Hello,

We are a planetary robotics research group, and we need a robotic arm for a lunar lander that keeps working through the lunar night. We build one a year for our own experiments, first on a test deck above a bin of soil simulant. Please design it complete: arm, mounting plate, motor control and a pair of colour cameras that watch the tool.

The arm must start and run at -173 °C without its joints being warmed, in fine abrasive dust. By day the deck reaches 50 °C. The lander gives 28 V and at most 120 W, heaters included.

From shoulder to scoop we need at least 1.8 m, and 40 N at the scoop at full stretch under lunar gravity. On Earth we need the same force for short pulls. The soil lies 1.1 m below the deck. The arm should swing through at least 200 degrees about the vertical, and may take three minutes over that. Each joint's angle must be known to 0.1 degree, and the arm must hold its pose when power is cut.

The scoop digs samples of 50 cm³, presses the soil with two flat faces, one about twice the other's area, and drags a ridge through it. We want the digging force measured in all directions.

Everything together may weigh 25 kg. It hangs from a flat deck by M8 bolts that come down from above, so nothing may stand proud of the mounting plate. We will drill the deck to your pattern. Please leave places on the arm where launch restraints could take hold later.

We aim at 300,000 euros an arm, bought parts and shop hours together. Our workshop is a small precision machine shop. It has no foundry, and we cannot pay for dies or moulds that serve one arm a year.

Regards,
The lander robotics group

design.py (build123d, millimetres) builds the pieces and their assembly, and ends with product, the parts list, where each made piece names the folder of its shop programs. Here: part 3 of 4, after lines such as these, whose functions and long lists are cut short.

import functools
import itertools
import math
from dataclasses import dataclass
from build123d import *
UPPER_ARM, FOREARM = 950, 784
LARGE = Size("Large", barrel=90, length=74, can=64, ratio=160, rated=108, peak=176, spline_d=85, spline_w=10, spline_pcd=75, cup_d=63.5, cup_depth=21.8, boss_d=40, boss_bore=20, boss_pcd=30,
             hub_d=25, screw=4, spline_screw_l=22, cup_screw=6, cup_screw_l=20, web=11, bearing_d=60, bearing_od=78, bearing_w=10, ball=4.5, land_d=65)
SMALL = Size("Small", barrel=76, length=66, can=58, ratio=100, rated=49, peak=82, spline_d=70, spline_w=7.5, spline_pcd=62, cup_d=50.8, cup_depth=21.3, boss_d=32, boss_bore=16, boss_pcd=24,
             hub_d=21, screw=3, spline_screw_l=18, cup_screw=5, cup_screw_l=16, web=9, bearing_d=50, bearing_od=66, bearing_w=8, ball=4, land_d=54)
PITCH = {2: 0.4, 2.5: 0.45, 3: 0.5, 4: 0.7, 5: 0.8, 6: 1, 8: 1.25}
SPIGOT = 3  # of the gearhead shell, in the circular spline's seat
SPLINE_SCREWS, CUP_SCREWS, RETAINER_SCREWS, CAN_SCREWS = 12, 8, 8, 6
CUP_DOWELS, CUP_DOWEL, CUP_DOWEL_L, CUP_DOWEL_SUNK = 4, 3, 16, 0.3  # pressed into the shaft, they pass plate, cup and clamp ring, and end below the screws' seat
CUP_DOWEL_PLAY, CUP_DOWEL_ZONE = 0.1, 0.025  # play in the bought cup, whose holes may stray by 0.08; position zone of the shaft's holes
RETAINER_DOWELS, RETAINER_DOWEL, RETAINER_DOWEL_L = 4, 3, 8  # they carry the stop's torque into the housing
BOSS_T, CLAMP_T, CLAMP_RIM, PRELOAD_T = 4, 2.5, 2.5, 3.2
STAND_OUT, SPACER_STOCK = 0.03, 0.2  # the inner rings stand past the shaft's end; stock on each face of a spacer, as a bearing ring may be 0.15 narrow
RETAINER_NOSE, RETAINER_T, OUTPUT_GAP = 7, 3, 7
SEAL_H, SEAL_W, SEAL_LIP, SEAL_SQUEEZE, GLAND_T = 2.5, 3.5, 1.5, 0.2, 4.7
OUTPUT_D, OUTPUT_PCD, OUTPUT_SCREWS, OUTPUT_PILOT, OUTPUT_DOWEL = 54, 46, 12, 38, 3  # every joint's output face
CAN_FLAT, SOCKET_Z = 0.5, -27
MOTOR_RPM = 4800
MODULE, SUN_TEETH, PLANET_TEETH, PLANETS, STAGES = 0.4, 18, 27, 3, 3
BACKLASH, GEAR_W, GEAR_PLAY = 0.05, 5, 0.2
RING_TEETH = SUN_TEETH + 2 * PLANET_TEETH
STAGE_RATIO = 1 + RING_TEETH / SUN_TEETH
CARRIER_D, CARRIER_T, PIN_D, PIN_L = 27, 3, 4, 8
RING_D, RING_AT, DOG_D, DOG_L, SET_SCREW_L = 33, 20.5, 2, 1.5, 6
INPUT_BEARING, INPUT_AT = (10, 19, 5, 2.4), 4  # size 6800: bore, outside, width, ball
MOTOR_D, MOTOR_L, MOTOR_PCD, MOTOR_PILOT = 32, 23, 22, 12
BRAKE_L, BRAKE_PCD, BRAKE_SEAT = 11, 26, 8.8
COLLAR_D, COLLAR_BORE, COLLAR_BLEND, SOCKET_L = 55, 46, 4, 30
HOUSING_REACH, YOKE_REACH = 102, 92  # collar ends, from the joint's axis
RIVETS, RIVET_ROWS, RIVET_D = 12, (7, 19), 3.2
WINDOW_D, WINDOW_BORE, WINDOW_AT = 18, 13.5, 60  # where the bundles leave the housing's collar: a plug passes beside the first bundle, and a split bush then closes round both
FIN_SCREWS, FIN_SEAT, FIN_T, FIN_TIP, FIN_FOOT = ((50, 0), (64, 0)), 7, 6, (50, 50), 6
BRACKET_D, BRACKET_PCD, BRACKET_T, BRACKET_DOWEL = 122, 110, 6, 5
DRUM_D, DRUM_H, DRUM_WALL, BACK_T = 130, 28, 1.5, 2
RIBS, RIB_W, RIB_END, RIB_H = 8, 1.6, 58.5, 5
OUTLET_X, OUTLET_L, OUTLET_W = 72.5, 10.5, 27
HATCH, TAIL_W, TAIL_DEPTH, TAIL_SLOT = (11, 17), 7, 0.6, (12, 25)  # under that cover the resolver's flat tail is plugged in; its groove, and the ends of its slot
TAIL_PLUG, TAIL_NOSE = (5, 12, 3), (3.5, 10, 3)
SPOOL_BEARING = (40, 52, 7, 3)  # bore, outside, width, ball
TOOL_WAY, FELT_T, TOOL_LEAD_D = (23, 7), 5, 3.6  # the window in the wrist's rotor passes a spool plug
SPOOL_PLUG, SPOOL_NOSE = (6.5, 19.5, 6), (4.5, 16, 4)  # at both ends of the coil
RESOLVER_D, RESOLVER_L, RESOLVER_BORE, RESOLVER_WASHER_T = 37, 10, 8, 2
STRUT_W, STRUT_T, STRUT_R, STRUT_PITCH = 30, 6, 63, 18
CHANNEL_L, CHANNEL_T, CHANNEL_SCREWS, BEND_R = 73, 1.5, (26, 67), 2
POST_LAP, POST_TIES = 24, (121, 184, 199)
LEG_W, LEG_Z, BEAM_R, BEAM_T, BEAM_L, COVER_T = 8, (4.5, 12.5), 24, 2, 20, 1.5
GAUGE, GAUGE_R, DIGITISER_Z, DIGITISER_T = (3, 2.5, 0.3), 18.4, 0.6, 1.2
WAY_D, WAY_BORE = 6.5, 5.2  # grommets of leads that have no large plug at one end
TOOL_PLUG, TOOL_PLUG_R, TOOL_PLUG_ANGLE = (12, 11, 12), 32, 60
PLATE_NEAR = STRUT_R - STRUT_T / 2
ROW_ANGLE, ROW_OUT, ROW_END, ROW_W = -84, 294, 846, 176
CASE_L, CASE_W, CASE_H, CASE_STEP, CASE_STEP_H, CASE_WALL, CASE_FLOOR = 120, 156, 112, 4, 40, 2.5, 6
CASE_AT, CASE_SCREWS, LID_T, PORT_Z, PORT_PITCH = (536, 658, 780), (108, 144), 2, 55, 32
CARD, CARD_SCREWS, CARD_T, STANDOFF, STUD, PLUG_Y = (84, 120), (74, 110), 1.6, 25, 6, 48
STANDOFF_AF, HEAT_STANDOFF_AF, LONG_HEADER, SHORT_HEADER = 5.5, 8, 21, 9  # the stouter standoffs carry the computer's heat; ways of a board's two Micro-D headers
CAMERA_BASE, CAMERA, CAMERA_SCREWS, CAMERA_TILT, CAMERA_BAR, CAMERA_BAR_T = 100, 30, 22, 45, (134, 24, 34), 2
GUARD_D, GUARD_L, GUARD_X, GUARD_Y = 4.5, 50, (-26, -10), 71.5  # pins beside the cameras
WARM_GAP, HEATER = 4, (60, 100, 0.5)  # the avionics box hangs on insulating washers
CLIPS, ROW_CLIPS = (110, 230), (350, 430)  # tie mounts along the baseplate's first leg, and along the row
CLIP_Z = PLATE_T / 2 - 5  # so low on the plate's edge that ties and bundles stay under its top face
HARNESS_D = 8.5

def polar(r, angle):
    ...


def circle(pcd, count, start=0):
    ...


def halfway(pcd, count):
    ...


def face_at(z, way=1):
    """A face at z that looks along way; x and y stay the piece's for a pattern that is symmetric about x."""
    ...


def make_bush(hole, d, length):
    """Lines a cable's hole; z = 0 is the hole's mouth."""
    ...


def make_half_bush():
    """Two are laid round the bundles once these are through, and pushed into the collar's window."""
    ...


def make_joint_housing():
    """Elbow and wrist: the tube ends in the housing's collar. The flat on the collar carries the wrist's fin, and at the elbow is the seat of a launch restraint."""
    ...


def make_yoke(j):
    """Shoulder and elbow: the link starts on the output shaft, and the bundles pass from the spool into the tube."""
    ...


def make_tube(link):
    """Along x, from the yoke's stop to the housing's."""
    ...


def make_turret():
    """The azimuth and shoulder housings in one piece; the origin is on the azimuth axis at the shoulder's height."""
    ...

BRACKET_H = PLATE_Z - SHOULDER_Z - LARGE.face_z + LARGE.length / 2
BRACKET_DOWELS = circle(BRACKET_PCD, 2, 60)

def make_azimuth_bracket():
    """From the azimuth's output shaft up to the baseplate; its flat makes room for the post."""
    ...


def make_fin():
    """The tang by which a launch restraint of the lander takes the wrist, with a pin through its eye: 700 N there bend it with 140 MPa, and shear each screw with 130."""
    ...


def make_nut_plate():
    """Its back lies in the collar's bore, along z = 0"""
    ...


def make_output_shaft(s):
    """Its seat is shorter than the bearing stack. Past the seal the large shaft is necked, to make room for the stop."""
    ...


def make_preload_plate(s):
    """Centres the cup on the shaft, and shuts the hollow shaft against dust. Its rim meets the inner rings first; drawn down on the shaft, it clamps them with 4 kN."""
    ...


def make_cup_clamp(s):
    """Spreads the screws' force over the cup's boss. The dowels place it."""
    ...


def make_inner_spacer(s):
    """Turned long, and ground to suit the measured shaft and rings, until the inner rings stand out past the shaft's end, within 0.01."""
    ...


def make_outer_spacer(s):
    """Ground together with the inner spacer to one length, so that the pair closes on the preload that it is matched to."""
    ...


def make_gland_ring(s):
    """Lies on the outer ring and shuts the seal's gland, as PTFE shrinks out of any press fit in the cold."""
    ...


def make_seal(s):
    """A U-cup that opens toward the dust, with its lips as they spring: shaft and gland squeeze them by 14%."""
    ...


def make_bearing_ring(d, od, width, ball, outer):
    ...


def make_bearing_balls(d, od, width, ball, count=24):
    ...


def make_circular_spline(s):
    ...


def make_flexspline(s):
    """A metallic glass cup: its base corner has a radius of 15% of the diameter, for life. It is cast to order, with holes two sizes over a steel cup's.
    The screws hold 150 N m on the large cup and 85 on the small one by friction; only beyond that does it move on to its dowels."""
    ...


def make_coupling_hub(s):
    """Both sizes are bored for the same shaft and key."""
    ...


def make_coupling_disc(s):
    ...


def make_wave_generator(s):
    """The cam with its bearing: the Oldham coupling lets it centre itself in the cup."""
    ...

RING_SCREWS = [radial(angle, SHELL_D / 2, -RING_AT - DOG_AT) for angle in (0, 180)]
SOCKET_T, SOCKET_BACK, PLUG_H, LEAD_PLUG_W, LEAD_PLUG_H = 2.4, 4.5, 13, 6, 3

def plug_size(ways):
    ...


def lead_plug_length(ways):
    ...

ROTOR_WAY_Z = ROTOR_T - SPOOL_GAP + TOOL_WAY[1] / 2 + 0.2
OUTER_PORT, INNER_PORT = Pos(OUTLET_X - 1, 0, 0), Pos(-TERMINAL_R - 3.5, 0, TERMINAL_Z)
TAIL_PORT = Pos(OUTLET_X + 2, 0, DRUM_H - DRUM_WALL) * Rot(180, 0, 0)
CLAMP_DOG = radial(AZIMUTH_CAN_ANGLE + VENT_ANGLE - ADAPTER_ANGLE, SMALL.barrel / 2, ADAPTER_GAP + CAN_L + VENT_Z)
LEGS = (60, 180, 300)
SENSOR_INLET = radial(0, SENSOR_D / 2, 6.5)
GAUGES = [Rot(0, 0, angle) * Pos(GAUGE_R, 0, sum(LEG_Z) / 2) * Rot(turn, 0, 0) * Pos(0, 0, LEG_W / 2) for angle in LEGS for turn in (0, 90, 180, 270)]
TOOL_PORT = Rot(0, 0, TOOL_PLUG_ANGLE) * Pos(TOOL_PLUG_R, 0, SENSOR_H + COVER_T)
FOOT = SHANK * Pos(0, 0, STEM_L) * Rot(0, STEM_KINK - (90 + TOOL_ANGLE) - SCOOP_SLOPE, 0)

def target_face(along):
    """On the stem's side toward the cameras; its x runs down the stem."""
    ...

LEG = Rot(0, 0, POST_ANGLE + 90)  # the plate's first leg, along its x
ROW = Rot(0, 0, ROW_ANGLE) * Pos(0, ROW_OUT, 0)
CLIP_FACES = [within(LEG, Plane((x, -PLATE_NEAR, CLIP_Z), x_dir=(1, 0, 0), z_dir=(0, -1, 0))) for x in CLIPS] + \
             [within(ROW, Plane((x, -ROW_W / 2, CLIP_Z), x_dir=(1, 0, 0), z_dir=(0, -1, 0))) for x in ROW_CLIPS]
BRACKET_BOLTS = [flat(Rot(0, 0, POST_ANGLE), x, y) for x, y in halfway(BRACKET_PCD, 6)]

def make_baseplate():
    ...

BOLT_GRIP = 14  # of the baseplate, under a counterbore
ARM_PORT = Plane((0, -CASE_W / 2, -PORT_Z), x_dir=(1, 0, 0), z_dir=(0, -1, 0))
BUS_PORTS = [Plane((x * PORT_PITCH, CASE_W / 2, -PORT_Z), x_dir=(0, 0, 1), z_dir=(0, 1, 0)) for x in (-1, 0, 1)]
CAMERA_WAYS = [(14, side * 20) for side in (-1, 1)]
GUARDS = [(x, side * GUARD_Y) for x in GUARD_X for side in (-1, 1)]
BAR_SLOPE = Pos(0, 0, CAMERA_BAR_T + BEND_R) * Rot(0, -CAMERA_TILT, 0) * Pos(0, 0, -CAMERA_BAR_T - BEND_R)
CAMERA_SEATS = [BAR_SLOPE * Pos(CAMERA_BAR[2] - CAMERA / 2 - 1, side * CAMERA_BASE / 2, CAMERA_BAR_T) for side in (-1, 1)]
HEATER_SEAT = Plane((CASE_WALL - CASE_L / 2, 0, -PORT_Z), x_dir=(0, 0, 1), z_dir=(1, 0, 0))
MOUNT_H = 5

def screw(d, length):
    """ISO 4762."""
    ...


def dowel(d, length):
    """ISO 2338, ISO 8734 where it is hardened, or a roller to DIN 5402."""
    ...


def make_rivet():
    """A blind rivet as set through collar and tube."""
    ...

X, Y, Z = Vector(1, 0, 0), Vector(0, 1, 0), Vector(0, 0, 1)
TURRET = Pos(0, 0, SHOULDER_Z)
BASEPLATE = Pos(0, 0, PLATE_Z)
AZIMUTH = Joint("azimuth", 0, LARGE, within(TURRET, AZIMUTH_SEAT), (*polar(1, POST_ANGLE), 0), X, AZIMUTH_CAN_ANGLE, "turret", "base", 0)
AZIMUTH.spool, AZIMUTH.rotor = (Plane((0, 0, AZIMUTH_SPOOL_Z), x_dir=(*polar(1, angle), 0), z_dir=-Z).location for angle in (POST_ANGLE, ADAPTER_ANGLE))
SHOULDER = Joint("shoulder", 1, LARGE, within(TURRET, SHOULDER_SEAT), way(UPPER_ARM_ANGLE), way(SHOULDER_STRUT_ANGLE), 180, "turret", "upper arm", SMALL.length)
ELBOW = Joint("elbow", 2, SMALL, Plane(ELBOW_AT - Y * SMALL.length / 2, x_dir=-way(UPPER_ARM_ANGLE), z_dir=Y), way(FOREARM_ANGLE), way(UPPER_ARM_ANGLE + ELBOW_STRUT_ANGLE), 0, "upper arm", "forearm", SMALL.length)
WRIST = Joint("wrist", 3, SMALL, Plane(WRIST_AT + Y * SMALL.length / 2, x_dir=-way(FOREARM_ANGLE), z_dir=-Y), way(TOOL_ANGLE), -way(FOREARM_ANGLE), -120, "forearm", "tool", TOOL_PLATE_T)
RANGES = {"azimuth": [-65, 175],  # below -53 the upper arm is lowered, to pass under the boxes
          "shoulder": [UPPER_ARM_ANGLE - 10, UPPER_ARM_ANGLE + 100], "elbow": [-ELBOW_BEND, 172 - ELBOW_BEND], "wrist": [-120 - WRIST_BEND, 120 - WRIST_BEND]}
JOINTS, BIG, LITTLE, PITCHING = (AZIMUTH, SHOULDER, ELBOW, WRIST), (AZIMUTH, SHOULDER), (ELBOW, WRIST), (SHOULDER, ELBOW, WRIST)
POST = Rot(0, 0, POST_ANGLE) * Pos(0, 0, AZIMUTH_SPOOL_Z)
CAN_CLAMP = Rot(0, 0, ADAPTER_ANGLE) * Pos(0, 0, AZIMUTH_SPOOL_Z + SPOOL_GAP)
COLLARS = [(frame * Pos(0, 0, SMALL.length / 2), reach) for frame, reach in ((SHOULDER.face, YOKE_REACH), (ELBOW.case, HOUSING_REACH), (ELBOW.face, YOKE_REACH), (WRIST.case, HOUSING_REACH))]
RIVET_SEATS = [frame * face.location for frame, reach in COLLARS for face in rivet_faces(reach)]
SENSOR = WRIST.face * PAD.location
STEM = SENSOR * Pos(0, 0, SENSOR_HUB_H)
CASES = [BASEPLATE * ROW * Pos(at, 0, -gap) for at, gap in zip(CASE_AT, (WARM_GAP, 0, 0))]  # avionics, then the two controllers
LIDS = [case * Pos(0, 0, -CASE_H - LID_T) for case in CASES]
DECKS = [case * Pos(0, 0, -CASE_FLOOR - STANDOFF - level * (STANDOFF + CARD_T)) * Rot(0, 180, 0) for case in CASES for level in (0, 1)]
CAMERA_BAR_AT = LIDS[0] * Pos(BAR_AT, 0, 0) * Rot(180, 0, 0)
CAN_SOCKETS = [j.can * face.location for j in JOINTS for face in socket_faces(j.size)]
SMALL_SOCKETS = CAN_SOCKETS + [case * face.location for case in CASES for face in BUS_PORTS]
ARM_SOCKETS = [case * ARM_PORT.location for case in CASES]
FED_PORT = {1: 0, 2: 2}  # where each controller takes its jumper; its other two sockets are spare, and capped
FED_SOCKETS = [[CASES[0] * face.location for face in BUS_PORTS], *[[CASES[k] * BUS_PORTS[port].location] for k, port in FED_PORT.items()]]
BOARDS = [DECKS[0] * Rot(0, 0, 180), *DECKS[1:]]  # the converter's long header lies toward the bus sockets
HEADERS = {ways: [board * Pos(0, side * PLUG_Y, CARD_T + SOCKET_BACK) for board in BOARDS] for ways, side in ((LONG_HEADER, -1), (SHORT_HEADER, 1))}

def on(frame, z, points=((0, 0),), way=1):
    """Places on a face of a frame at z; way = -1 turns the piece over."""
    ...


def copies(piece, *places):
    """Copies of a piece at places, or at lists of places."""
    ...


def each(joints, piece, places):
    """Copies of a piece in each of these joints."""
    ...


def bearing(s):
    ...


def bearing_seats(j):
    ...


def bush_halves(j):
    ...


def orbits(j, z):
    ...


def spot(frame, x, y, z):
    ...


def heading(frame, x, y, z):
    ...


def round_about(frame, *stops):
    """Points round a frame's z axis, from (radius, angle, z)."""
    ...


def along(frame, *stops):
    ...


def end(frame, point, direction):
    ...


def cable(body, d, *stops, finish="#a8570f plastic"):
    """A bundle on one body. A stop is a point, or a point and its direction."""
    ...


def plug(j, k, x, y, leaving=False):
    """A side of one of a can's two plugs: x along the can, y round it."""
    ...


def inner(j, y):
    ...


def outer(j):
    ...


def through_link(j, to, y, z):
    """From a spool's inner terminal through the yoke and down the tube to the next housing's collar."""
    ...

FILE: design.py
def out_of_collar(y, side, z):
    """Down the upper arm and out of the elbow collar's upper or lower window."""
    return [*through_link(SHOULDER, ELBOW, y, (-4 * side, z)), end(ELBOW.case, (80, -4 * side, z), (-1, 0, 0)), *[end(ELBOW.case, (WINDOW_AT, out * side, z), (0, side, 0)) for out in (16, 26)]]

def base_harness(k, case):
    y, z, out = (1 - k) * (HARNESS_D + 0.2), CLIP_Z + (k - 1) * (HARNESS_D + 0.2), MOUNT_H + HARNESS_D / 2 + 0.75
    r, leg, row, at = PLATE_NEAR + STRUT_T + HARNESS_D / 2 + 0.25, BASEPLATE * LEG, BASEPLATE * ROW, CASE_AT[k]
    return cable("base", HARNESS_D, end(POST, (OUTER_PORT.position.X, y, SPOOL_PLUG[2]), (0, 0, 1)), end(POST, (r, y, CHANNEL_L), (0, 0, 1)), end(POST, (r, y, POST_TIES[-1] + 5), (0, 0, 1)),
                 *[end(leg, (x, -PLATE_NEAR - out, z), (1, 0, 0)) for x in (50, *CLIPS)], *[end(row, (x, -ROW_W / 2 - out, z), (1, 0, 0)) for x in (*ROW_CLIPS, at - 80)],
                 *along(row, (at - 42, -ROW_W / 2 - 36, z - 14), (at - 12, -ROW_W / 2 - 52, -38)), end(case, (0, -ROW_W / 2 - 24, -PORT_Z), (0, 1, 0)),
                 end(case * ARM_PORT.location, (0, 0, PLUG_H), (0, 0, -1)), finish="#5e2a10 plastic")


def motor_leads(j):
    """Phases, brake coil, and Hall sensors with the thermometer. Each goes once round the motor: that slack lets its plug out through the window as the can goes on."""
    r, leads = j.size.can / 2 - CAN_FLAT - SOCKET_BACK - 1.1, []
    for d, angle, y, z, colour in ((2, -45, -1.5, -62, "red plastic"), (1.5, -45, 1.5, -70, "yellow plastic"), (2, 45, 0, -52, "white plastic")):
        frame = j.can * Rot(0, 0, angle)
        loop = round_about(frame, *[(23 + 2 * (angle > 0) - k / 3, 45 * k, z - 0.8 * k) for k in range(1, 7)])
        leads.append(cable(j.carries, d, end(frame, (r, y, SOCKET_Z - lead_plug_length(15) / 2), (0, 0, -1)), end(frame, (r, y, z + 12), (0, 0, -1)), *loop,
                           *round_about(frame, (MOTOR_D / 2, 320, z - 5)), finish=colour))
    return leads


def rising(y):
    """From the azimuth spool's hub up through the window of the can clamp."""
    return [inner(AZIMUTH, y), end(AZIMUTH.rotor, (14, y, -23), (1, 0, -0.1)), end(AZIMUTH.rotor, (33, y, -26), (1, 0, -0.4))]


def card_plug(ways, board, x, leaving=False):
    """The side of a board's plug that faces the board's edge."""
    side = -1 if ways == LONG_HEADER else 1
    return end(HEADERS[ways][board], (x, side * plug_size(ways)[1] / 2, 9.5), (0, side if leaving else -side, 0))


def box_lead(port, ways, board, x, d):
    """From the lead plug on a box's socket to a board's plug: out of its back to the first board, and down from it, round the edge, to the second."""
    back, to = SOCKET_BACK + LEAD_PLUG_H, card_plug(ways, board, x)
    if board % 2 == 0:
        return cable("base", d, end(port, (0, 0, -back), (0, 0, -1)), to, finish="white plastic")
    drop = lead_plug_length(15) if abs(heading(port, 1, 0, 0).Z) > 0.5 else LEAD_PLUG_W
    return cable("base", d, (spot(port, 0, 0, LEAD_PLUG_H / 2 - back) - Z * drop / 2, -Z), to, finish="white plastic")


def avionics_leads():
    """Lander supply and both jumpers to the converter, 5 V and RS-485 between converter and computer, the force sensor to the computer, and the heater."""
    converter, computer = BOARDS[:2]
    return [*[box_lead(port, LONG_HEADER, 0, x, 2) for port, x in zip(FED_SOCKETS[0], (-7, 2, 7))], box_lead(ARM_SOCKETS[0], LONG_HEADER, 1, 0, 2.6),
            cable("base", 2, card_plug(LONG_HEADER, 0, -3, True), end(computer, (7, CARD[1] / 2 + 6, 2), (0, 0, 1)), card_plug(SHORT_HEADER, 1, 3), finish="white plastic"),
            *[cable("base", 1.5, end(CASES[0] * HEATER_SEAT.location, (0, y, 4), (0, 0, 1)), *along(converter, (-45 - y / 5, 12 - y, 20), (-36 - y / 5, 36 - y / 5, 17), (-20, PLUG_Y - y / 5, 15.5)),
                    end(HEADERS[SHORT_HEADER][0], (-plug_size(SHORT_HEADER)[0] / 2, -y / 5, 9.5), (1, 0, 0)), finish=colour) for y, colour in ((-5, "red plastic"), (5, "black plastic"))]]


def controller_leads(k):
    """Each card gets its joint's wires from the arm socket, and supply, stop loop and RS-485 from the jumper's socket."""
    return [lead for side, board in ((1, 2 * k), (-1, 2 * k + 1)) for lead in (box_lead(ARM_SOCKETS[k] * Pos(-6 * side, 0, 0), LONG_HEADER, board, 0, 2.6), box_lead(FED_SOCKETS[k][0], SHORT_HEADER, board, 0, 2))]


def gauge_leads():
    """From the four faces of each leg down to the digitiser."""
    board, middle, face = DIGITISER_Z + DIGITISER_T, sum(LEG_Z) / 2, LEG_W / 2 + GAUGE[2]
    ways = ([(0, 0, middle + face), (0, face + 0.5, middle + face + 0.7), (0, face + 4, middle), (0, face + 4, board)], [(0, 0, middle - face), (1.5, 0, board + 1.2), (4, 0, board)],
            *[[(0, side * face, middle), (0, side * (face + 1.6), middle - 2.5), (0, side * (face + 2), board)] for side in (-1, 1)])
    return [cable("tool", 0.6, *along(SENSOR * Rot(0, 0, angle) * Pos(GAUGE_R, 0, 0), *stops), finish="red plastic") for angle in LEGS for stops in ways]


def resolver_tail(j):
    """Flat, in the drum's groove. Its arch in the hatch is the slack that lets the plug lift clear of the coil's terminal."""
    z, hatch = DRUM_H - DRUM_WALL + TAIL_DEPTH / 2, OUTLET_X - HATCH[0] / 2
    return cable(j.drives if j is AZIMUTH else j.carries, 0.3, *[end(j.spool, point, (1, 0, 0)) for point in (
        (RESOLVER_D / 2, 0, z), (hatch, 0, z), (hatch + 2.6, 0, z + 2.4), (TAIL_PORT.position.X - TAIL_PLUG[0] / 2, 0, z + 1))], finish="#c77a14 plastic")


def camera_lead(seat, hole):
    """From a camera's side through the lid to the computer."""
    side = math.copysign(1, hole[1])
    return cable("base", 3, end(CAMERA_BAR_AT * seat, (0, side * CAMERA / 2, 7), (0, side, 0)), *along(CAMERA_BAR_AT * seat, (14, side * (CAMERA / 2 + 16), 8)), end(LIDS[0], (*hole, -14), (0, 0, 1)),
                 end(LIDS[0], (*hole, (DECKS[1].position - LIDS[0].position).Z - CARD_T - 6), (0, 0, 1)), finish="black rubber")


def harness():
    bus = lambda case, port, leaving=False: end(CASES[case] * BUS_PORTS[port].location, (0, 0, PLUG_H), (0, 0, 1 if leaving else -1))
    row, far = BASEPLATE * ROW, CASE_W / 2 + PLUG_H
    return [
        *[base_harness(k, case) for k, case in enumerate(CASES)],
        # Toward the post the turret's bundles keep inside a radius of 55; they go farther out only in the sector that it never sweeps
        cable("turret", 7, *rising(7.2), *round_about(TURRET, (48, -75, -110), (44, -75, -90)), plug(AZIMUTH, 1, -1, 0)),
        cable("turret", 6, plug(AZIMUTH, 1, 0, 1, True), *round_about(AZIMUTH.can, (42, 15, -36), (42, -15, -36)), plug(AZIMUTH, 0, 0, -1)),
        cable("turret", 7, *rising(0), *round_about(TURRET, (47, -58, -114), (50, -42, -97), (64, -30, -80)), *along(TURRET, (86, -56, -58)), *round_about(SHOULDER.case, (45, 50, -48), (44, -10, -48), (48, -70, -36), (44, -105, -28)), plug(SHOULDER, 1, 0, -1)),
        cable("turret", 6, plug(SHOULDER, 1, -1, 0, True), *round_about(SHOULDER.can, (40, 32, -50), (39, 0, -58), (40, -32, -50)), plug(SHOULDER, 0, -1, 0)),
        cable("turret", 7, *rising(-7.2), *round_about(TURRET, (44, -44, -116), (44, -30, -96), (45, -26, -72), (52, -34, -46), (52, -40, -15)), *along(TURRET, (48, -34, 22), (62, -30, 45), (90, -22, 58), (122, 5, 62), (131, 55, 62)), outer(SHOULDER)),
        cable("upper arm", 5.4, *out_of_collar(8.4, -1, 29.5), *along(ELBOW.case, (58, -36, 16), (57, -22, 2), (50, -7, -6)), *round_about(ELBOW.case, (43, -5, -18), (35, -10, -36), (33, -45, -54), (35, -88, -56), (45, -100, -40), (45, -76, -27)),
              plug(ELBOW, 0, 0, 1)),
        cable("upper arm", 5.4, *out_of_collar(2.8, -1, 36.5), *along(ELBOW.case, (56, -42, 32), (48, -52, 12), (30, -54, -10)), *round_about(ELBOW.case, (52, -80, -32), (44, -72, -50), (39, -52, -48)), plug(ELBOW, 0, -1, 0)),
        cable("upper arm", 5.4, *out_of_collar(-8.4, 1, 29.5), *along(ELBOW.case, (58, 36, 16), (57, 22, 2), (50, 7, -6)), *round_about(ELBOW.case, (43, 5, -18), (35, 10, -36), (33, 45, -50), (37, 95, -60)),
              *round_about(ELBOW.case, (38, 140, -48), (48, 140, -22), (52, 120, 0), (48, 85, 6), (42, 55, -8)), plug(ELBOW, 1, 1, 0)),
        cable("upper arm", 5.4, *out_of_collar(-2.8, 1, 36.5), *along(ELBOW.case, (46, 44, 38)), *round_about(ELBOW.case, (56, 80, 46), (71, 112, 66), (72, 133, 92), (71, 135, 120)), outer(ELBOW)),
        cable("forearm", 5, *through_link(ELBOW, WRIST, -4, (5, 30)), end(WRIST.case, (80, 5, 30), (-1, 0, 0)), end(WRIST.case, (WINDOW_AT, -15, 30), (0, -1, 0)), end(WRIST.case, (WINDOW_AT, -26, 30), (0, -1, 0)),
              *along(WRIST.case, (50, -39, 12), (34, -39, -10)), plug(WRIST, 1, 0, -1)),
        cable("forearm", 4, plug(WRIST, 1, 0, 1, True), *round_about(WRIST.can, (39, 15, -30), (39, -15, -30)), plug(WRIST, 0, 0, -1)),
        cable("forearm", 5, *through_link(ELBOW, WRIST, 4, (5, 36)), end(WRIST.case, (80, 5, 36), (-1, 0, 0)), end(WRIST.case, (WINDOW_AT, -15, 36), (0, -1, 0)), end(WRIST.case, (WINDOW_AT, -26, 36), (0.1, -1, 0)),
              *along(WRIST.case, (76, -42, 42), (94, -34, 54), (90, -14, 66), (76, -2, 79)), outer(WRIST)),
        cable("tool", TOOL_LEAD_D, inner(WRIST, 0), end(WRIST.rotor, (0, 0, ROTOR_WAY_Z), (1, 0, 0)), end(WRIST.rotor, (34, 0, ROTOR_WAY_Z), (1, 0, 0)), *along(WRIST.rotor, (51, -14, -7)),
              *along(SENSOR, (-30, 33, 5), (-31, 30, 23), (-16, 35, 28)), end(SENSOR * TOOL_PORT, (0, TOOL_PLUG[1], TOOL_PLUG[2] / 2), (0, -1, 0)), finish="#c9741a plastic"),
        cable("tool", TOOL_LEAD_D, end(SENSOR * TOOL_PORT, (0, -TOOL_PLUG[1], TOOL_PLUG[2] / 2), (0, -1, 0)), *along(SENSOR, (46, 20, 20), (58, 9, 11)), end(SENSOR, (42, 0, 6.5), (-1, 0, 0)),
              end(SENSOR, (29, 0, 6.5), (-1, 0, 0)), end(SENSOR, (19, 0, DIGITISER_Z + DIGITISER_T), (-1, 0, -1.2)), finish="#c9741a plastic"),
        *gauge_leads(), *avionics_leads(), *[lead for k in FED_PORT for lead in controller_leads(k)], *[camera_lead(seat, way_) for seat, way_ in zip(CAMERA_SEATS[::-1], CAMERA_WAYS)],
        *[lead for j in JOINTS for lead in motor_leads(j)],
        *[resolver_tail(j) for j in JOINTS],
        cable("base", 4, bus(0, 2, True), *along(row, (CASE_AT[0] + 45, far + 22, -PORT_Z), (CASE_AT[1] - 45, far + 22, -PORT_Z)), bus(1, FED_PORT[1])),
        cable("base", 4, bus(0, 1, True), *along(row, (CASE_AT[0] + 25, far + 36, -75), (CASE_AT[1], far + 40, -118), (CASE_AT[2] + 10, far + 55, -108), (CASE_AT[2] + 36, far + 42, -68)), bus(2, FED_PORT[2])),
    ]


# ======== Pieces, bodies and order

TITANIUM, ALUMINIUM, HARD_ALUMINIUM, STAINLESS = "titanium grade 2", "aluminium 6061-T6", "aluminium 7075-T6", "stainless steel 420"
STRONG_TITANIUM = "titanium grade 5"  # Ti-6Al-4V: the slender stem bears a snag at the wrist's peak torque
SHEET = "aluminium 5052-H32"


def made(material, finish, *names):
    return {name: {"folder": name.lower().replace(" ", "_"), "material": material, "finish": finish} for name in names}


def bought(name, material, finish, grams, **more):
    return {"bought": name, "material": material, "finish": finish, "grams": grams, **more}


def threads(face, points, d, depth, male=False):
    return [{"male": male, "d": d, "pitch": PITCH[d], "from": list(spot(face.location, x, y, 0)), "to": list(spot(face.location, x, y, -depth))} for x, y in points]


def sized(*names):
    return [f"{s.name} {name}" for s in (LARGE, SMALL) for name in names]


def bearing_pieces(name, sizes, kind, grams):
    unit = "thin section bearing {} x {} x {}, {}, 440C, no grease, dry MoS2".format(*sizes[:3], kind)
    return {f"{name} {part}": bought(unit, "bearing steel", "ground steel", g) for part, g in zip(("outer ring", "inner ring", "balls"), grams)}


def size_pieces(s, at_speed, bearing_grams, gear_grams):
    unit = f"strain wave reducer, cup component set {round(s.cup_d / 2.54)}, {s.ratio} to 1, {at_speed} N m at 2000 rpm, {s.rated} largest average, {s.peak} peak, metallic glass cup, Oldham coupling, dry MoS2"
    return {**bearing_pieces(f"{s.name} bearing", bearing(s), "angular, matched back to back for a preload of 600 N", bearing_grams),
            **{f"{s.name} {part}": bought(unit, material, "bright steel", g) for part, material, g in
               zip(("circular spline", "flexspline", "wave generator", "coupling hub", "coupling disc"), ("stainless steel", "metallic glass", "bearing steel", "stainless steel", "bronze"), gear_grams)},
            f"{s.name} seal": bought(f"spring-loaded PTFE lip seal {s.land_d} x {s.land_d + 2 * SEAL_H:g} x {SEAL_W}", "PTFE", "white plastic", 3, flexible=True),
            **{f"{s.name} {name} screw": {"bought": f"ISO4762 M{d}x{length}", "finish": "stainless steel"} for name, d, length in (("cup", s.cup_screw, s.cup_screw_l), ("spline", s.screw, s.spline_screw_l))}}


MOTOR = f"brushless motor 32 mm, 28 V, 10 W, 0.02 N m, {MOTOR_RPM} rpm, for vacuum and -180 C: SmCo magnets, 440C bearings with dry MoS2 and no grease, cryogenic Hall sensors and Pt1000"
BRAKE = "spring-applied brake 32 mm, 24 V, 2 W, 0.04 N m, releases at 0.058 A, for vacuum and -180 C, no grease"
COIL = "flat flex cable clock spring, polyimide, 400 degrees, for -180 C, with a keyed, latching nano-D plug of 2 x 37 ways, 1 A, at each end, and one of 9 ways for the resolver"
RESOLVER = "frameless pancake resolver 37 x 10, D bore 8, keyed, ratio 0.5, for vacuum and -180 C, with a flat polyimide tail"
TOOL_PAIR = "keyed, latching in-line Micro-D connector pair, 9 ways, 3 A"
SMALL_PAIR, ARM_PAIR = (f"Micro-D bulkhead connector with its keyed, latching plugs, {ways} ways, 3 A" for ways in (15, 37))
LONG_PAIR, SHORT_PAIR = (f"upright Micro-D board header with its keyed, latching plug, {ways} ways, 3 A, for -200 C" for ways in (LONG_HEADER, SHORT_HEADER))
# Screws are of A286, which stays tough in the cold; each is torqued (the cups' M6 to 10 N m and M5 to 6), and locked by a bead of epoxy that isn't drawn
SCREWS = {"Bracket": "M6x20", "Fin": "M5x16", "Seat": "M5x10", "Retainer": "M2.5x8", "Output": "M4x12", "Hub": "M3x10", "Motor plate": "M2.5x8", "Brake": "M2x12", "Can": "M2.5x6",
          "Rotor": "M3x8", "Back plate": "M3x8", "Drum": "M2x10", "Cap": "M2x5", "Box cover": "M2x5", "Strut": "M3x8", "Channel": "M2.5x6", "Clamp": "M3x12", "Sensor": "M3x20", "Stem": "M3x10", "Target": "M2.5x6",
          "Scoop": "M2.5x6", "Case": "M4x20", "Lid": "M3x8", "Card": "M3x6", "Camera bar": "M3x8", "Camera": "M2.5x6", "Socket": "M2x5", "Tie mount": "M3x6", "Warm box": "M4x25", "Lock": "M4x25"}
PIECES = {
    **made(TITANIUM, "#77736f titanium", "Azimuth bracket", "Turret", "Yoke", "Elbow yoke", "Joint housing", "Azimuth retainer", "Shoulder retainer", "Small retainer", "Tool bracket", "Force sensor", "Scoop",
           "Motor plate", "Fin nut plate", *sized("output shaft", "preload plate", "inner spacer", "outer spacer", "gearhead shell")),
    **made(STRONG_TITANIUM, "#77736f titanium", "Stem"),
    **made(TITANIUM, "polished steel", "Upper tube", "Forearm tube"),
    **made(HARD_ALUMINIUM, "aluminium", "Spool rotor", "Wrist rotor"),
    **made(ALUMINIUM, "aluminium", "Baseplate", "Spool back plate", "Spool drum", "Spool cap", "Long strut", "Short strut", "Post", "Can clamp", "Case", "Avionics lid", "Controller lid", "Sensor cover", *sized("can", "gland ring")),
    **made(HARD_ALUMINIUM, "black paint", "Wrist fin", "Launch lock"),
    **made(SHEET, "aluminium", "Channel", "Camera bar"),
    **made(TITANIUM, "#9a9894 titanium", "Stem target", "Branch target"),
    **made(STAINLESS, "bright steel", "Output carrier", "Hub washer", "Resolver washer", *sized("cup clamp")),
    **made(STAINLESS, "grey steel", "Carrier", "Planet", "Sun", "Ring gear"),
    **made("stainless spring steel 301", "grey steel", "Thrust washer"),
    **made("FR4", "green plastic", "Axis card"),
    **made(ALUMINIUM, "aluminium", "Box cover"),
    **made("felt", "#d8c9a0 felt", "Felt bush"),
    **size_pieces(LARGE, 67, (48.6, 42.7, 11.9), (190, 60, 108, 14, 7)), **size_pieces(SMALL, 40, (29.2, 25.4, 7.8), (105, 40, 70, 11, 3.5)),
    **bearing_pieces("Spool bearing", SPOOL_BEARING, "four-point, with PTFE dust seals", (15.1, 13.3, 3.5)),
    **bearing_pieces("Input bearing", INPUT_BEARING, "deep groove", (2.5, 1.8, 0.9)),
    **{f"{name} screw": {"bought": f"ISO4762 {size}", "finish": "stainless steel"} for name, size in SCREWS.items()},
    "Motor screw": {"bought": "ISO10642 M2.5x8"}, "Resolver screw": {"bought": "ISO10642 M2.5x8"}, "Post screw": {"bought": "ISO10642 M4x14"}, "Camera bar nut": {"bought": "ISO4032 M3"},
    "Guard nut": {"bought": "ISO4032 M3"}, "Guard pin": bought(f"round stud standoff {GUARD_D} x {GUARD_L}, M3 x 6, stainless", "stainless steel", "stainless steel", 6.5, threads=threads(face_at(0), [(0, 0)], 3, STUD, True)),
    "Bracket dowel": {"bought": "ISO2338 5x14"}, "Stem dowel": {"bought": "ISO2338 4x12"}, "Rotor dowel": {"bought": "ISO2338 2x6"},
    **{name: bought(f"hardened dowel pin {d} m6 x {length}, steel, ISO 8734", "hardened steel, 60 HRC", "ground steel", grams) for name, d, length, grams in (
        ("Output dowel", OUTPUT_DOWEL, 8, 0.44), ("Cup dowel", CUP_DOWEL, CUP_DOWEL_L, 0.88), ("Retainer dowel", RETAINER_DOWEL, RETAINER_DOWEL_L, 0.44))},
    "Planet pin": bought(f"hardened dowel pin {PIN_D} h3 x {PIN_L}, 440C steel, a sorted DIN 5402 roller, sputtered MoS2", "hardened steel, 60 HRC", "ground steel", 0.79),
    **{name: bought("set screw with dog point, ISO 4028 M3 x 6", "stainless steel", "stainless steel", 0.25, threads=threads(face_at(0), [(0, 0)], 3, SET_SCREW_L - DOG_L, True)) for name in ("Ring set screw", "Clamp dog")},
    "Rivet": bought("steel blind rivet 3.2 x 8, dome, stainless, grip 3 to 5", "stainless steel", "stainless steel", 0.7, set=True),
    "Circlip": bought("lugless spiral bore circlip 19 x 1, stainless, for the DIN 472 groove 20 x 1.1", "stainless spring steel", "stainless steel", 0.8, flexible=True),
    "Key": bought("parallel key DIN6885 A 3 x 3 x 10, steel C45", "steel C45", "bright steel", 0.66),
    "Motor case": bought(MOTOR, "aluminium", "black paint", 28, threads=threads(face_at(0), halfway(MOTOR_PCD, 3), 2.5, 5) + threads(face_at(-MOTOR_L, -1), circle(BRAKE_PCD, 2), 2, 4)),
    "Motor winding": bought(MOTOR, "copper", "copper", 46), "Motor rotor": bought(MOTOR, "steel", "bright steel", 18),
    "Brake": bought(BRAKE, "steel", "blackened steel", 45), "Brake disc": bought(BRAKE, "steel", "bright steel", 4),
    "Flex coil": bought(COIL, "polyimide and copper", "#c77a14 plastic", 65), "Coil sleeve": bought(COIL, "polyimide and copper", "#7a4a14 plastic", 15), "Spool plug": bought(COIL, "aluminium", "nickel", 2),
    "Resolver plug": bought(COIL, "aluminium", "nickel", 0.6),
    "Resolver stator": bought(RESOLVER, "electrical steel and copper", "copper", 38), "Resolver rotor": bought(RESOLVER, "electrical steel", "grey steel", 20),
    "Strain gauge": bought("foil strain gauge 350 ohm, cryogenic", "polyimide", "#c77a14 plastic", 0.01),
    "Bridge digitiser": bought("six-channel 24-bit strain bridge digitiser module 5 V, 0.4 W, with Pt1000 and RS-485, cryogenic", "polyimide", "#7a4a14 plastic", 7),
    "Sensor socket": bought(TOOL_PAIR, "aluminium", "#c9741a plastic", 2.5), "Sensor plug": bought(TOOL_PAIR, "aluminium", "#c9741a plastic", 2.5),
    "Heater": bought("polyimide film heater 28 V, 35 W, with thermostat and thermal fuse", "polyimide", "#c77a14 plastic", 7),
    "Insulating washer": bought(f"glass-epoxy insulating washer 4.5 x 10 x {WARM_GAP}", "FR4", "#b9b98a plastic", 0.5),
    "Window grommet": bought(f"half of a split polyimide grommet bush {WINDOW_D} x {WINDOW_BORE} x 7", "polyimide", "#3a2412 plastic", 0.5),
    "Grommet": bought(f"polyimide grommet bush {WAY_D} x {WAY_BORE} x 6.5", "polyimide", "#3a2412 plastic", 0.1),
    "Cable tie": bought("cable tie 2.5 wide, ETFE", "ETFE", "white plastic", 0.4),
    "Tie mount": bought("screwed cable tie mount with tie, ETFE", "ETFE", "white plastic", 1.2),
    "Socket": bought(SMALL_PAIR, "aluminium", "nickel", 2.4), "Plug": bought(SMALL_PAIR, "aluminium", "nickel", 3), "Lead plug": bought(SMALL_PAIR, "aluminium", "nickel", 0.5),
    "Arm socket": bought(ARM_PAIR, "aluminium", "nickel", 4.5), "Arm plug": bought(ARM_PAIR, "aluminium", "nickel", 6), "Arm lead plug": bought(ARM_PAIR, "aluminium", "nickel", 1.1),
    "Long header": bought(LONG_PAIR, "aluminium", "nickel", 3), "Long card plug": bought(LONG_PAIR, "aluminium", "nickel", 4),
    "Short header": bought(SHORT_PAIR, "aluminium", "nickel", 1.8), "Short card plug": bought(SHORT_PAIR, "aluminium", "nickel", 2.2),
    **{name: bought(f"male-female hexagon standoff M3 x {STANDOFF} + {STUD}, {across} across flats, aluminium", "aluminium", "aluminium", grams,
                    threads=threads(face_at(0), [(0, 0)], 3, STUD, True) + threads(face_at(STANDOFF), [(0, 0)], 3, 6)) for name, across, grams in (("Standoff", STANDOFF_AF, 1.7), ("Heat standoff", HEAT_STANDOFF_AF, 3.7))},
    "Power converter": bought("DC-DC converter module 28 V to 5 V, 30 W, with a 7 A input fuse and switched 28 V outputs", "FR4", "green plastic", 140),
    "Computer": bought("smartphone-class computer module 5 V, 8 W, with RS-485", "FR4", "green plastic", 70),
    "Camera": bought("colour camera module, 13 megapixel, with lens and 1 W film heater", "aluminium", "#c9a227 plastic", 32, threads=threads(face_at(0, -1), circle(CAMERA_SCREWS, 2, 90), 2.5, 6)),
}


def numbered(piece, first, count=1):
    return [f"{piece}-{first + k}" for k in range(count)]


def of(j, *pieces):
    """A joint's copies of pieces; a pair gives a piece and its count."""
    return [copy for piece in pieces for copy in (j.copies(*piece) if isinstance(piece, tuple) else j.copies(piece))]


def sockets(first, count):
    return numbered("Socket", first + 1, count) + numbered("Plug", first + 1, count) + numbered("Socket screw", 2 * first + 1, 2 * count)


WAVE_GENERATOR = ("{} wave generator", "{} coupling hub", "{} coupling disc")
RETAINERS = ["Azimuth retainer-1", "Shoulder retainer-1", "Small retainer-1", "Small retainer-2"]
HOUSINGS = ["Turret-1", "Turret-1", "Joint housing-1", "Joint housing-2"]
FITTINGS = ["Azimuth bracket-1", "Yoke-1", "Elbow yoke-1", "Tool bracket-1"]
ROTOR_SEATS = ["Can clamp-1", *FITTINGS[1:]]
ROTORS = [*numbered("Spool rotor", 1, 3), "Wrist rotor-1"]
BOARD_NAMES = ["Power converter-1", "Computer-1", *numbered("Axis card", 1, 4)]
STRUTS = ["Post-1", "Long strut-1", "Long strut-2", "Short strut-1"]
TUBES = ["Upper tube-1", "Upper tube-1", "Forearm tube-1", "Forearm tube-1"]
COLLARED = ["Yoke-1", "Joint housing-1", "Elbow yoke-1", "Joint housing-2"]


def output_screws(j):
    return j.copies("Output screw", OUTPUT_SCREWS)


def strut_screws(j):
    return [] if j is AZIMUTH else numbered("Strut screw", 2 * j.number - 1, 2)


def stage_copies(j, piece, stage):
    return j.copies(piece, STAGES * PLANETS)[stage * PLANETS:(stage + 1) * PLANETS]


def carriers(j):
    return of(j, "Output carrier", ("Carrier", STAGES - 1))


def stage_body(j, stage):
    return f"{j.name} motor" if stage == STAGES else f"{j.name} carrier {STAGES - stage}"


def bodies():
    links = {name: [] for name in ("base", "turret", "upper arm", "forearm", "tool")}
    gears = {}
    for j in JOINTS:
        links[j.carries] += [RETAINERS[j.number], *strut_screws(j), *sockets(2 * j.number, 2), *of(
            j, ("{} bearing outer ring", 2), ("{} bearing balls", 2), "{} outer spacer", "{} seal", "{} gland ring", "{} circular spline", "{} gearhead shell", ("{} spline screw", SPLINE_SCREWS), "{} can",
            ("Retainer screw", RETAINER_SCREWS), ("Retainer dowel", RETAINER_DOWELS), ("Input bearing outer ring", 2), ("Input bearing balls", 2), "Circlip", "Ring gear", ("Ring set screw", 2), "Motor plate", ("Motor plate screw", 4), ("Motor screw", 3),
            "Motor case", "Motor winding", "Brake", ("Brake screw", 2), ("Can screw", CAN_SCREWS), ("Lead plug", 2)), j.copies("Thrust washer", STAGES)[-1]]
        links[j.drives] += [FITTINGS[j.number], *output_screws(j), *of(
            j, "{} output shaft", ("{} bearing inner ring", 2), "{} inner spacer", "{} preload plate", "{} flexspline", "{} cup clamp", ("{} cup screw", CUP_SCREWS), ("Cup dowel", CUP_DOWELS), "Output dowel")]
        stays, turns = (j.drives, j.carries) if j is AZIMUTH else (j.carries, j.drives)
        outer_plug, inner_plug = j.copies("Spool plug", 2)
        links[stays] += [STRUTS[j.number], outer_plug, *of(j, "Spool back plate", ("Back plate screw", 2), "Spool bearing outer ring", "Spool bearing balls", "Flex coil", "Spool drum", ("Drum screw", RIBS),
                                               "Resolver stator", "Resolver plug", "Box cover", ("Box cover screw", 2), "Spool cap", ("Cap screw", RIBS))]
        links[turns] += [inner_plug, ROTORS[j.number], *of(j, ("Rotor screw", 4), "Rotor dowel", "Spool bearing inner ring", "Coil sleeve", "Resolver rotor", "Resolver washer", "Resolver screw")]
        suns = j.copies("Sun", STAGES)
        for stage, carrier in enumerate(carriers(j)):
            driven = [suns[stage - 1], j.copies("Thrust washer", STAGES)[stage - 1]] if stage else of(j, ("Input bearing inner ring", 2), "Key", *WAVE_GENERATOR, "Hub washer", "Hub screw")
            gears[stage_body(j, stage)] = [carrier, *stage_copies(j, "Planet pin", stage), *driven]
            gears |= {planet.lower(): [planet] for planet in stage_copies(j, "Planet", stage)}
        gears[stage_body(j, STAGES)] = [suns[-1], *of(j, "Motor rotor", "Brake disc")]
    links["turret"] += ["Turret-1", "Can clamp-1", "Clamp screw-1", "Clamp dog-1"]
    links["upper arm"] += ["Upper tube-1", "Joint housing-1", *numbered("Window grommet", 1, 4), *numbered("Rivet", 1, 2 * RIVETS), "Fin nut plate-1", *numbered("Seat screw", 1, 2)]
    links["forearm"] += ["Forearm tube-1", "Joint housing-2", *numbered("Window grommet", 5, 4), *numbered("Rivet", 2 * RIVETS + 1, 2 * RIVETS), "Wrist fin-1", "Fin nut plate-2", *numbered("Fin screw", 1, 2)]
    links["tool"] += ["Felt bush-1", "Grommet-3", "Force sensor-1", *numbered("Strain gauge", 1, len(GAUGES)), "Bridge digitiser-1", "Sensor cover-1", "Sensor socket-1", "Sensor plug-1", *numbered("Sensor screw", 1, 6), "Stem dowel-1", "Stem-1",
                      *numbered("Stem screw", 1, 4), "Stem target-1", "Branch target-1", *numbered("Target screw", 1, 4), "Scoop-1", *numbered("Scoop screw", 1, 4)]
    return links | gears


def hinge(name, fixed, moves, frame, axis, **more):
    return {"name": name, "type": "hinge", "on": fixed, "moves": moves, "at": list(frame.position), "axis": list(axis), **more}


def joints():
    found = []
    for j in JOINTS:
        fixed, moves = (j.drives, j.carries) if j is AZIMUTH else (j.carries, j.drives)
        found.append(hinge(j.name, fixed, moves, j.case * Pos(0, 0, j.size.bearing_end), j.axis, range=RANGES[j.name]))
    for j in JOINTS:
        found += [hinge(stage_body(j, stage), j.carries, stage_body(j, stage), j.gear(stage), j.axis) for stage in range(STAGES + 1)]
        found += [hinge(planet.lower(), stage_body(j, k // PLANETS), planet.lower(), place, j.axis)
                  for k, (planet, place) in enumerate(zip(j.copies("Planet", STAGES * PLANETS), orbits(j, -GEAR_W / 2)))]
    return found


def couples(j):
    found = [{"follows": stage_body(j, 0), "drive": j.name, "ratio": j.size.ratio * (1 if j is AZIMUTH else -1), "between": of(j, "{} wave generator", "{} flexspline"), "unit": True}]
    for stage, sun in enumerate(j.copies("Sun", STAGES)):
        planets = stage_copies(j, "Planet", stage)
        found += [{"follows": planet.lower(), "drive": stage_body(j, stage), "ratio": -RING_TEETH / PLANET_TEETH, "between": [planet, *j.copies("Ring gear")]} for planet in planets]
        found.append({"follows": stage_body(j, stage + 1), "drive": planets[0].lower(), "ratio": -STAGE_RATIO * PLANET_TEETH / RING_TEETH, "between": [sun, planets[0]]})
    return found


def dowel_positions(s):
    """The shaft's dowel holes are placed from its cup end and its pilot bore."""
    end_, middle = s.bearing_z + STAND_OUT, s.bearing_z + s.shaft_web / 2
    return {"general": "ISO 2768-mK", "datums": [[*polar(s.boss_pcd / 2, -180 / CUP_SCREWS), end_], [s.shaft_bore / 2, 0, middle]],
            "features": [{"at": [x, y, middle], "size": "H7", "position": CUP_DOWEL_ZONE} for x, y in s.cup_dowels]}


def reamed_together():
    """Before the bearings go on, a joint's clamp ring, preload plate and shaft are clamped up in one jig, the plate on its pilot, and their dowel holes are drilled and reamed in one go.
    Ring and plate are then opened to the slip fit with a floating reamer, and the three are kept as a set."""
    return [list(pair) for s in (LARGE, SMALL) for pair in itertools.combinations([f"{s.name} {piece}" for piece in ("cup clamp", "preload plate", "output shaft")], 2)]

def joins():
    found = [[tube, collar, "glue"] for tube, collar in zip(TUBES, COLLARED)]
    found += [[pin, "Azimuth bracket-1", "press"] for pin in numbered("Bracket dowel", 1, 2)] + [["Stem dowel-1", "Force sensor-1", "press"], ["Can clamp-1", "Large can-1", "clamp"]]
    found += [[gauge, "Force sensor-1", "glue"] for gauge in numbered("Strain gauge", 1, len(GAUGES))] + [["Bridge digitiser-1", "Force sensor-1", "glue"], ["Sensor socket-1", "Sensor cover-1", "glue"]]
    found += [[piece, "Case-1", "glue"] for piece in ("Heater-1", *numbered("Insulating washer", 1, 4))] + [["Clamp dog-1", "Can clamp-1", "glue"]]
    found += [[f"Window grommet-{k + 1}", f"Joint housing-{k // 4 + 1}", "glue"] for k in range(8)] + [["Felt bush-1", "Wrist rotor-1", "glue"]]
    found += [[f"{size} header-{k + 1}", board, "solder"] for k, board in enumerate(BOARD_NAMES) for size in ("Long", "Short")]
    found += [[f"Grommet-{k + 1}", wall, "glue"] for k, wall in enumerate(("Avionics lid-1", "Avionics lid-1", "Force sensor-1"))]
    found += [[tie, "Post-1", "tie"] for tie in numbered("Cable tie", 1, len(POST_TIES))]
    for j in JOINTS:
        found += [[pin, carrier, "press"] for stage, carrier in enumerate(carriers(j)) for pin in stage_copies(j, "Planet pin", stage)]
        found += [[sun, shaft, "glue"] for sun, shaft in zip(j.copies("Sun", STAGES), carriers(j)[1:] + j.copies("Motor rotor"))]
        found += [[pin, *j.copies("{} output shaft"), "press"] for pin in of(j, "Output dowel", ("Cup dowel", CUP_DOWELS))]
        found += [[*j.copies("Rotor dowel"), ROTOR_SEATS[j.number], "press"], [*of(j, "Resolver stator", "Spool drum"), "glue"], [*j.copies("Coil sleeve"), ROTORS[j.number], "glue"]]
        found += [[pin, HOUSINGS[j.number], "press"] for pin in j.copies("Retainer dowel", RETAINER_DOWELS)]
        found += [[dog, *j.copies("{} gearhead shell"), "glue"] for dog in j.copies("Ring set screw", 2)]  # seated lightly, to keep the ring round, and locked in the thread
    return found


def put(names, direction=None, travel=30):
    step = {"put": [names] if isinstance(names, str) else names}
    return step | {"from": [round(v, 5) for v in direction], "travel": travel} if direction else step


def group(name, *steps):
    return {"group": name, "steps": list(steps)}


def outward(frame):
    return heading(frame, 0, 0, 1)


def plug_in(first, seats, prefix="", screws=None, inside=()):
    screws = 2 * first if screws is None else screws
    parts = [f"{prefix} {name}".strip().capitalize() for name in ("socket", "plug", *inside)]
    return [step for k, seat in enumerate(seats) for step in (put([f"{part}-{first + k + 1}" for part in parts], outward(seat), 15), put(numbered("Socket screw", screws + 2 * k + 1, 2), outward(seat), 10))]


def build_gearmotor(j):
    ahead, back, suns, name = j.axis, -j.axis, j.copies("Sun", STAGES), j.name
    steps = [group(stage_body(j, stage), put(carrier), put(stage_copies(j, "Planet pin", stage), back, 10), *([put(suns[stage - 1], ahead, 10)] if stage else [])) for stage, carrier in enumerate(carriers(j))]
    steps.append(group(f"{name} motor", put(of(j, "Motor case", "Motor winding", "Motor rotor")), put(j.copies("Motor plate"), ahead, 20), put(j.copies("Motor screw", 3), ahead, 12), put(suns[-1], ahead, 10),
                       put(of(j, "Brake", "Brake disc"), back, 15), put(j.copies("Brake screw", 2), back, 15)))
    stack = [put(j.copies("{} gearhead shell")), *[put(list(rings), back, 45) for rings in zip(*(j.copies(f"Input bearing {part}", 2) for part in ("outer ring", "inner ring", "balls")))],
             put(j.copies("Circlip"), back, 35), put(j.copies("Ring gear"), back, 25), *[put(name_, outward(j.case * face.location), 8) for name_, face in zip(j.copies("Ring set screw", 2), RING_SCREWS)]]
    for stage in range(STAGES):
        stack += [put("@" + stage_body(j, stage), back, 60), put(stage_copies(j, "Planet", stage), back, 30), put(j.copies("Thrust washer", STAGES)[stage], back, 25)]
    stack += [put(f"@{name} motor", back, 15), put(j.copies("Motor plate screw", 4), back, 45), {"put": j.copies("Key"), "path": [list(heading(j.case, 3, 0, 0)), list(ahead * 15)]},
              put(of(j, *WAVE_GENERATOR), ahead, 20), put(j.copies("Hub washer"), ahead, 10), put(j.copies("Hub screw"), ahead, 15)]
    return [*steps, group(f"{name} gearmotor", *stack)]


def build_output(j):
    ahead, back = j.axis, -j.axis
    first, second = zip(*(j.copies(f"{{}} bearing {part}", 2) for part in ("outer ring", "inner ring", "balls")))
    strut = [] if j is AZIMUTH else [put(STRUTS[j.number], ahead, 10), put(strut_screws(j), back, 12)]
    return [group(f"{j.name} output", put(j.copies("{} output shaft")), put(list(second), back, 35), put(of(j, "{} inner spacer", "{} outer spacer"), back, 25), put(list(first), back, 15), put(j.copies("Output dowel"), ahead, 10),
                  put(j.copies("Cup dowel", CUP_DOWELS), back, 10)),
            group(f"{j.name} retainer", put(RETAINERS[j.number]), put(j.copies("{} seal"), back, 12), put(j.copies("{} gland ring"), back, 8), *strut)]


def fill_housing(j):
    ahead, back = j.axis, -j.axis
    return [put(f"@{j.name} output", ahead, 45), put(j.copies("Retainer dowel", RETAINER_DOWELS), ahead, 10), put(f"@{j.name} retainer", ahead, 20), put(j.copies("Retainer screw", RETAINER_SCREWS), ahead, 12),
            *[put(of(j, piece), back, 50) for piece in ("{} preload plate", "{} flexspline", "{} cup clamp", ("{} cup screw", CUP_SCREWS), "{} circular spline")],
            put(f"@{j.name} gearmotor", back, 25), put(j.copies("{} spline screw", SPLINE_SCREWS), back, 25), put(j.copies("{} can"), back, 80), put(j.copies("Can screw", CAN_SCREWS), back, 10),
            *plug_in(2 * j.number, CAN_SOCKETS[2 * j.number:2 * j.number + 2], inside=["lead plug"])]


def build_spool(j):
    out, (outer_plug, inner_plug) = outward(j.spool), j.copies("Spool plug", 2)
    lay = lambda *pieces: [put(j.copies(*piece) if isinstance(piece, tuple) else j.copies(piece), out, 60) for piece in pieces]
    return [*lay("Rotor dowel"), put(ROTORS[j.number], out, 60), *lay(("Rotor screw", 4), "Spool back plate", ("Back plate screw", 2)),
            put(of(j, "Spool bearing outer ring", "Spool bearing inner ring", "Spool bearing balls"), out, 60), put([*of(j, "Flex coil", "Coil sleeve"), inner_plug], out, 60),
            *[put("Felt bush-1", heading(j.rotor, 1, 0, 0), 8)] * (j is WRIST),
            group(f"{j.name} drum", put(j.copies("Spool drum")), put(of(j, "Resolver stator", "Resolver rotor"), out, 15)), put(f"@{j.name} drum", out, 60),
            *lay(("Drum screw", RIBS), "Resolver plug", "Box cover", ("Box cover screw", 2), "Resolver washer", "Resolver screw", "Spool cap", ("Cap screw", RIBS)), put(outer_plug, -out, 8)]


def build_housing(j):
    """While the collar is still open for the nut plate. At the elbow two screws blank its threads until a restraint is fitted."""
    fin = [put("Wrist fin-1", -j.axis, 10)] if j is WRIST else []
    return group(f"{j.name} housing", put(HOUSINGS[j.number]), put(f"Fin nut plate-{j.number - 1}", heading(j.case, 1, 0, 0), 62), *fin, put(numbered("Fin screw" if fin else "Seat screw", 1, 2), -j.axis, 20))


def build_link(j, to):
    k, down_link = 2 * (j.number - 1), heading(j.face, 1, 0, 0)
    rivets = [put(f"Rivet-{n + 1}", outward(RIVET_SEATS[n]), 10) for n in range(k * RIVETS, (k + 2) * RIVETS)]
    return group(j.drives, put(TUBES[k]), put(COLLARED[k], -down_link, 35), put(f"@{to.name} housing", down_link, 35), *rivets, *fill_housing(to))


def close_windows(j):
    """Once the bundles are drawn through the tube, and their plugs are out."""
    return [put(half, outward(place), 10) for half, place in zip(numbered("Window grommet", 4 * j.number - 7, 4), bush_halves(j))]


def build_tool():
    out, side, foot = outward(SENSOR), outward(STEM * target_face(0).location), -outward(STEM * FOOT)
    gauges = [{"put": [f"Strain gauge-{k + 1}"], "path": [list(outward(SENSOR * place)), list(out * (-12 if outward(place).Z < -0.5 else 12))]} for k, place in enumerate(GAUGES)]
    return [group("sensor", put("Force sensor-1"), put("Grommet-3", heading(SENSOR, 1, 0, 0), 8), *gauges, put("Bridge digitiser-1", -out, 8), put("Stem dowel-1", out, 12)),
            group("scoop", put("Stem-1"), put("Scoop-1", -foot, 10), put(numbered("Scoop screw", 1, 4), foot, 8), put("Stem target-1", side, 10), put("Branch target-1", side, 10), put(numbered("Target screw", 1, 4), side, 8)),
            put("@sensor", out, 15), put("Sensor cover-1", out, 15), put(numbered("Sensor screw", 1, 6), out, 22), put(["Sensor socket-1", "Sensor plug-1"], out, 10),
            put("@scoop", out, 10), put(numbered("Stem screw", 1, 4), out, 12)]


def build_box(k):
    """The wall's sockets go in first. The first board is plugged, and its leads put on the sockets' backs, while it still lies open; the second follows."""
    first, fed = 2 * len(JOINTS) + 3 * k, 2 * len(JOINTS) + sum(map(len, FED_SOCKETS[:k]))
    backs = zip([*numbered("Lead plug", fed + 1, len(FED_SOCKETS[k])), f"Arm lead plug-{k + 1}"], [*FED_SOCKETS[k], ARM_SOCKETS[k]])
    steps = [put(f"Case-{k + 1}"), *[put("Heater-1", -Z, 90), put(numbered("Insulating washer", 1, 4), Z, 8)] * (k == 0),
             *plug_in(first, SMALL_SOCKETS[first:first + 3]), *plug_in(k, ARM_SOCKETS[k:k + 1], "Arm", 2 * len(SMALL_SOCKETS) + 2 * k)]
    for n in (2 * k, 2 * k + 1):
        both = lambda part: [f"{size} {part}-{n + 1}" for size in ("Long", "Short")]
        steps += [put(numbered("Standoff", 4 * n - 7, 4) if k else numbered("Heat standoff", 4 * n + 1, 4), -Z, 110),
                  group(f"board {n + 1}", put(BOARD_NAMES[n]), put(both("header"), -Z, 10)), put(f"@board {n + 1}", -Z, 90), put(both("card plug"), -Z, 80)]
        steps += [put(numbered("Card screw", 4 * k + 1, 4), -Z, 60)] if n % 2 else [{"put": [name], "path": [list(outward(seat) * -5), list(Z * -70)]} for name, seat in backs]
    steps += [put(f"Controller lid-{k}" if k else "@camera lid", -Z, 15), put(numbered("Lid screw", 4 * k + 1, 4), -Z, 10)]
    return [group(f"box {k + 1}", *steps), put(f"@box {k + 1}", -Z, 30), put(numbered("Case screw", 4 * k - 3, 4) if k else numbered("Warm box screw", 1, 4), Z, 40)]


def order():
    post_out, look = heading(POST, 1, 0, 0), outward(CAMERA_BAR_AT * BAR_SLOPE)
    steps = [put("Baseplate-1"), *[step for j in JOINTS for step in build_gearmotor(j) + build_output(j)],
             group("turret", put("Turret-1"), *fill_housing(AZIMUTH), *fill_housing(SHOULDER), put("Azimuth bracket-1", Z, 10), put(output_screws(AZIMUTH), Z, 50), put(numbered("Bracket dowel", 1, 2), Z, 15),
                   put("Can clamp-1", -Z, 20), put("Clamp dog-1", outward(CAN_CLAMP * CLAMP_DOG.location), 10), put("Clamp screw-1", heading(CAN_CLAMP, 0, 1, 0), 15)),
             put("@turret", -Z, 20), put(numbered("Bracket screw", 1, 6), Z, 35), put("Post-1", post_out, 20), put(numbered("Post screw", 1, 2), post_out, 16),
             *[{"put": [tie], "in_place": "tied"} for tie in numbered("Cable tie", 1, len(POST_TIES))], *build_spool(AZIMUTH), put("Channel-1", post_out, 30),
             *[put(numbered("Channel screw", 2 * k + 1, 2), heading(POST, 0, side, 0), 8) for k, side in enumerate((-1, 1))]]
    for j, to in ((SHOULDER, ELBOW), (ELBOW, WRIST)):
        steps += [build_housing(to), build_link(j, to), put("@" + j.drives, j.axis, 10), put(output_screws(j), j.axis, 75), *build_spool(j), *close_windows(to)]
    steps += [put("Tool bracket-1", WRIST.axis, 10), put(output_screws(WRIST), WRIST.axis, 15), *build_spool(WRIST), *build_tool(),
              group("cameras", put("Camera bar-1"), put(numbered("Camera", 1, 2), look, 20), put(numbered("Camera screw", 1, 4), -look, 10)),
              group("camera lid", put("Avionics lid-1"), put(numbered("Grommet", 1, 2), -Z, 8), put("@cameras", -Z, 15), put(numbered("Camera bar screw", 1, 2), -Z, 12), put(numbered("Camera bar nut", 1, 2), Z, 8),
                    put(numbered("Guard pin", 1, len(GUARDS)), -Z, 10), put(numbered("Guard nut", 1, len(GUARDS)), Z, 8)),
              *[step for k in range(len(CASES)) for step in build_box(k)], put("Launch lock-1", -Z, 10), put(numbered("Lock screw", 1, 2), -Z, 28)]
    for k, face in enumerate(CLIP_FACES):
        steps += [put(f"Tie mount-{k + 1}", face.z_dir, 10), put(f"Tie mount screw-{k + 1}", face.z_dir, 12)]
    return steps


if __name__ == "__main__":
    assembly = Compound(children=[
        BASEPLATE * make_baseplate(),  # Baseplate-1
        AZIMUTH.face * make_azimuth_bracket(),  # Azimuth bracket-1
        *copies(screw(6, 20), on(BASEPLATE, BOLT_GRIP, [(p.X, p.Y) for p in BRACKET_BOLTS])),  # Bracket screw
        *copies(dowel(BRACKET_DOWEL, 14), on(AZIMUTH.face, BRACKET_H - BRACKET_T, BRACKET_DOWELS)),  # Bracket dowel
        TURRET * make_turret(),  # Turret-1
        SHOULDER.face * make_yoke(SHOULDER),  # Yoke-1
        ELBOW.face * make_yoke(ELBOW),  # Elbow yoke-1
        *each(LITTLE, make_joint_housing(), lambda j: j.case),  # Joint housing
        COLLARS[0][0] * Pos(YOKE_REACH - SOCKET_L, 0, 0) * make_tube(UPPER_ARM),  # Upper tube-1
        COLLARS[2][0] * Pos(YOKE_REACH - SOCKET_L, 0, 0) * make_tube(FOREARM),  # Forearm tube-1
        *copies(make_rivet(), RIVET_SEATS),  # Rivet
        WRIST.case * Pos(0, 0, FIN_SEAT - FIN_T) * make_fin(),  # Wrist fin-1
        *each(LITTLE, make_nut_plate(), lambda j: on(j.case, (SMALL.length - COLLAR_BORE) / 2)),  # Fin nut plate
        *copies(screw(5, 10), on(ELBOW.case, FIN_SEAT, FIN_SCREWS, -1)),  # Seat screw
        *copies(screw(5, 16), on(WRIST.case, FIN_SEAT - FIN_T, FIN_SCREWS, -1)),  # Fin screw
        *each(LITTLE, make_half_bush(), bush_halves),  # Window grommet
        *copies(make_bush(WAY_D, WAY_BORE, 6), on(LIDS[0], 0, CAMERA_WAYS, -1), SENSOR * SENSOR_INLET.location),  # Grommet
        # Output stages
        *each(BIG, make_output_shaft(LARGE), lambda j: j.out),  # Large output shaft
        *each(BIG, make_bearing_ring(*bearing(LARGE), True), bearing_seats),  # Large bearing outer ring
        *each(BIG, make_bearing_ring(*bearing(LARGE), False), bearing_seats),  # Large bearing inner ring
        *each(BIG, make_bearing_balls(*bearing(LARGE)), bearing_seats),  # Large bearing balls
        *each(BIG, make_inner_spacer(LARGE), lambda j: on(j.out, LARGE.bearing_z + LARGE.bearing_w)),  # Large inner spacer
        *each(BIG, make_outer_spacer(LARGE), lambda j: on(j.case, LARGE.bearing_z + LARGE.bearing_w)),  # Large outer spacer
        *each(BIG, make_seal(LARGE), lambda j: on(j.case, LARGE.length + RETAINER_T - SEAL_LIP - SEAL_W)),  # Large seal
        *each(BIG, make_gland_ring(LARGE), lambda j: on(j.case, LARGE.bearing_end)),  # Large gland ring
        *each(BIG, make_preload_plate(LARGE), lambda j: on(j.out, LARGE.cup_z)),  # Large preload plate
        *each(BIG, make_flexspline(LARGE), lambda j: j.out),  # Large flexspline
        *each(BIG, make_cup_clamp(LARGE), lambda j: on(j.out, LARGE.cup_z - BOSS_T - CLAMP_T)),  # Large cup clamp
        *each(BIG, screw(LARGE.cup_screw, LARGE.cup_screw_l), lambda j: on(j.out, LARGE.cup_z - BOSS_T - CLAMP_T, circle(LARGE.boss_pcd, CUP_SCREWS), -1)),  # Large cup screw
        *each(BIG, make_circular_spline(LARGE), lambda j: on(j.case, SPIGOT)),  # Large circular spline
        *each(BIG, make_wave_generator(LARGE), lambda j: j.case),  # Large wave generator
        *each(BIG, make_coupling_hub(LARGE), lambda j: j.case),  # Large coupling hub
        *each(BIG, make_coupling_disc(LARGE), lambda j: j.case),  # Large coupling disc
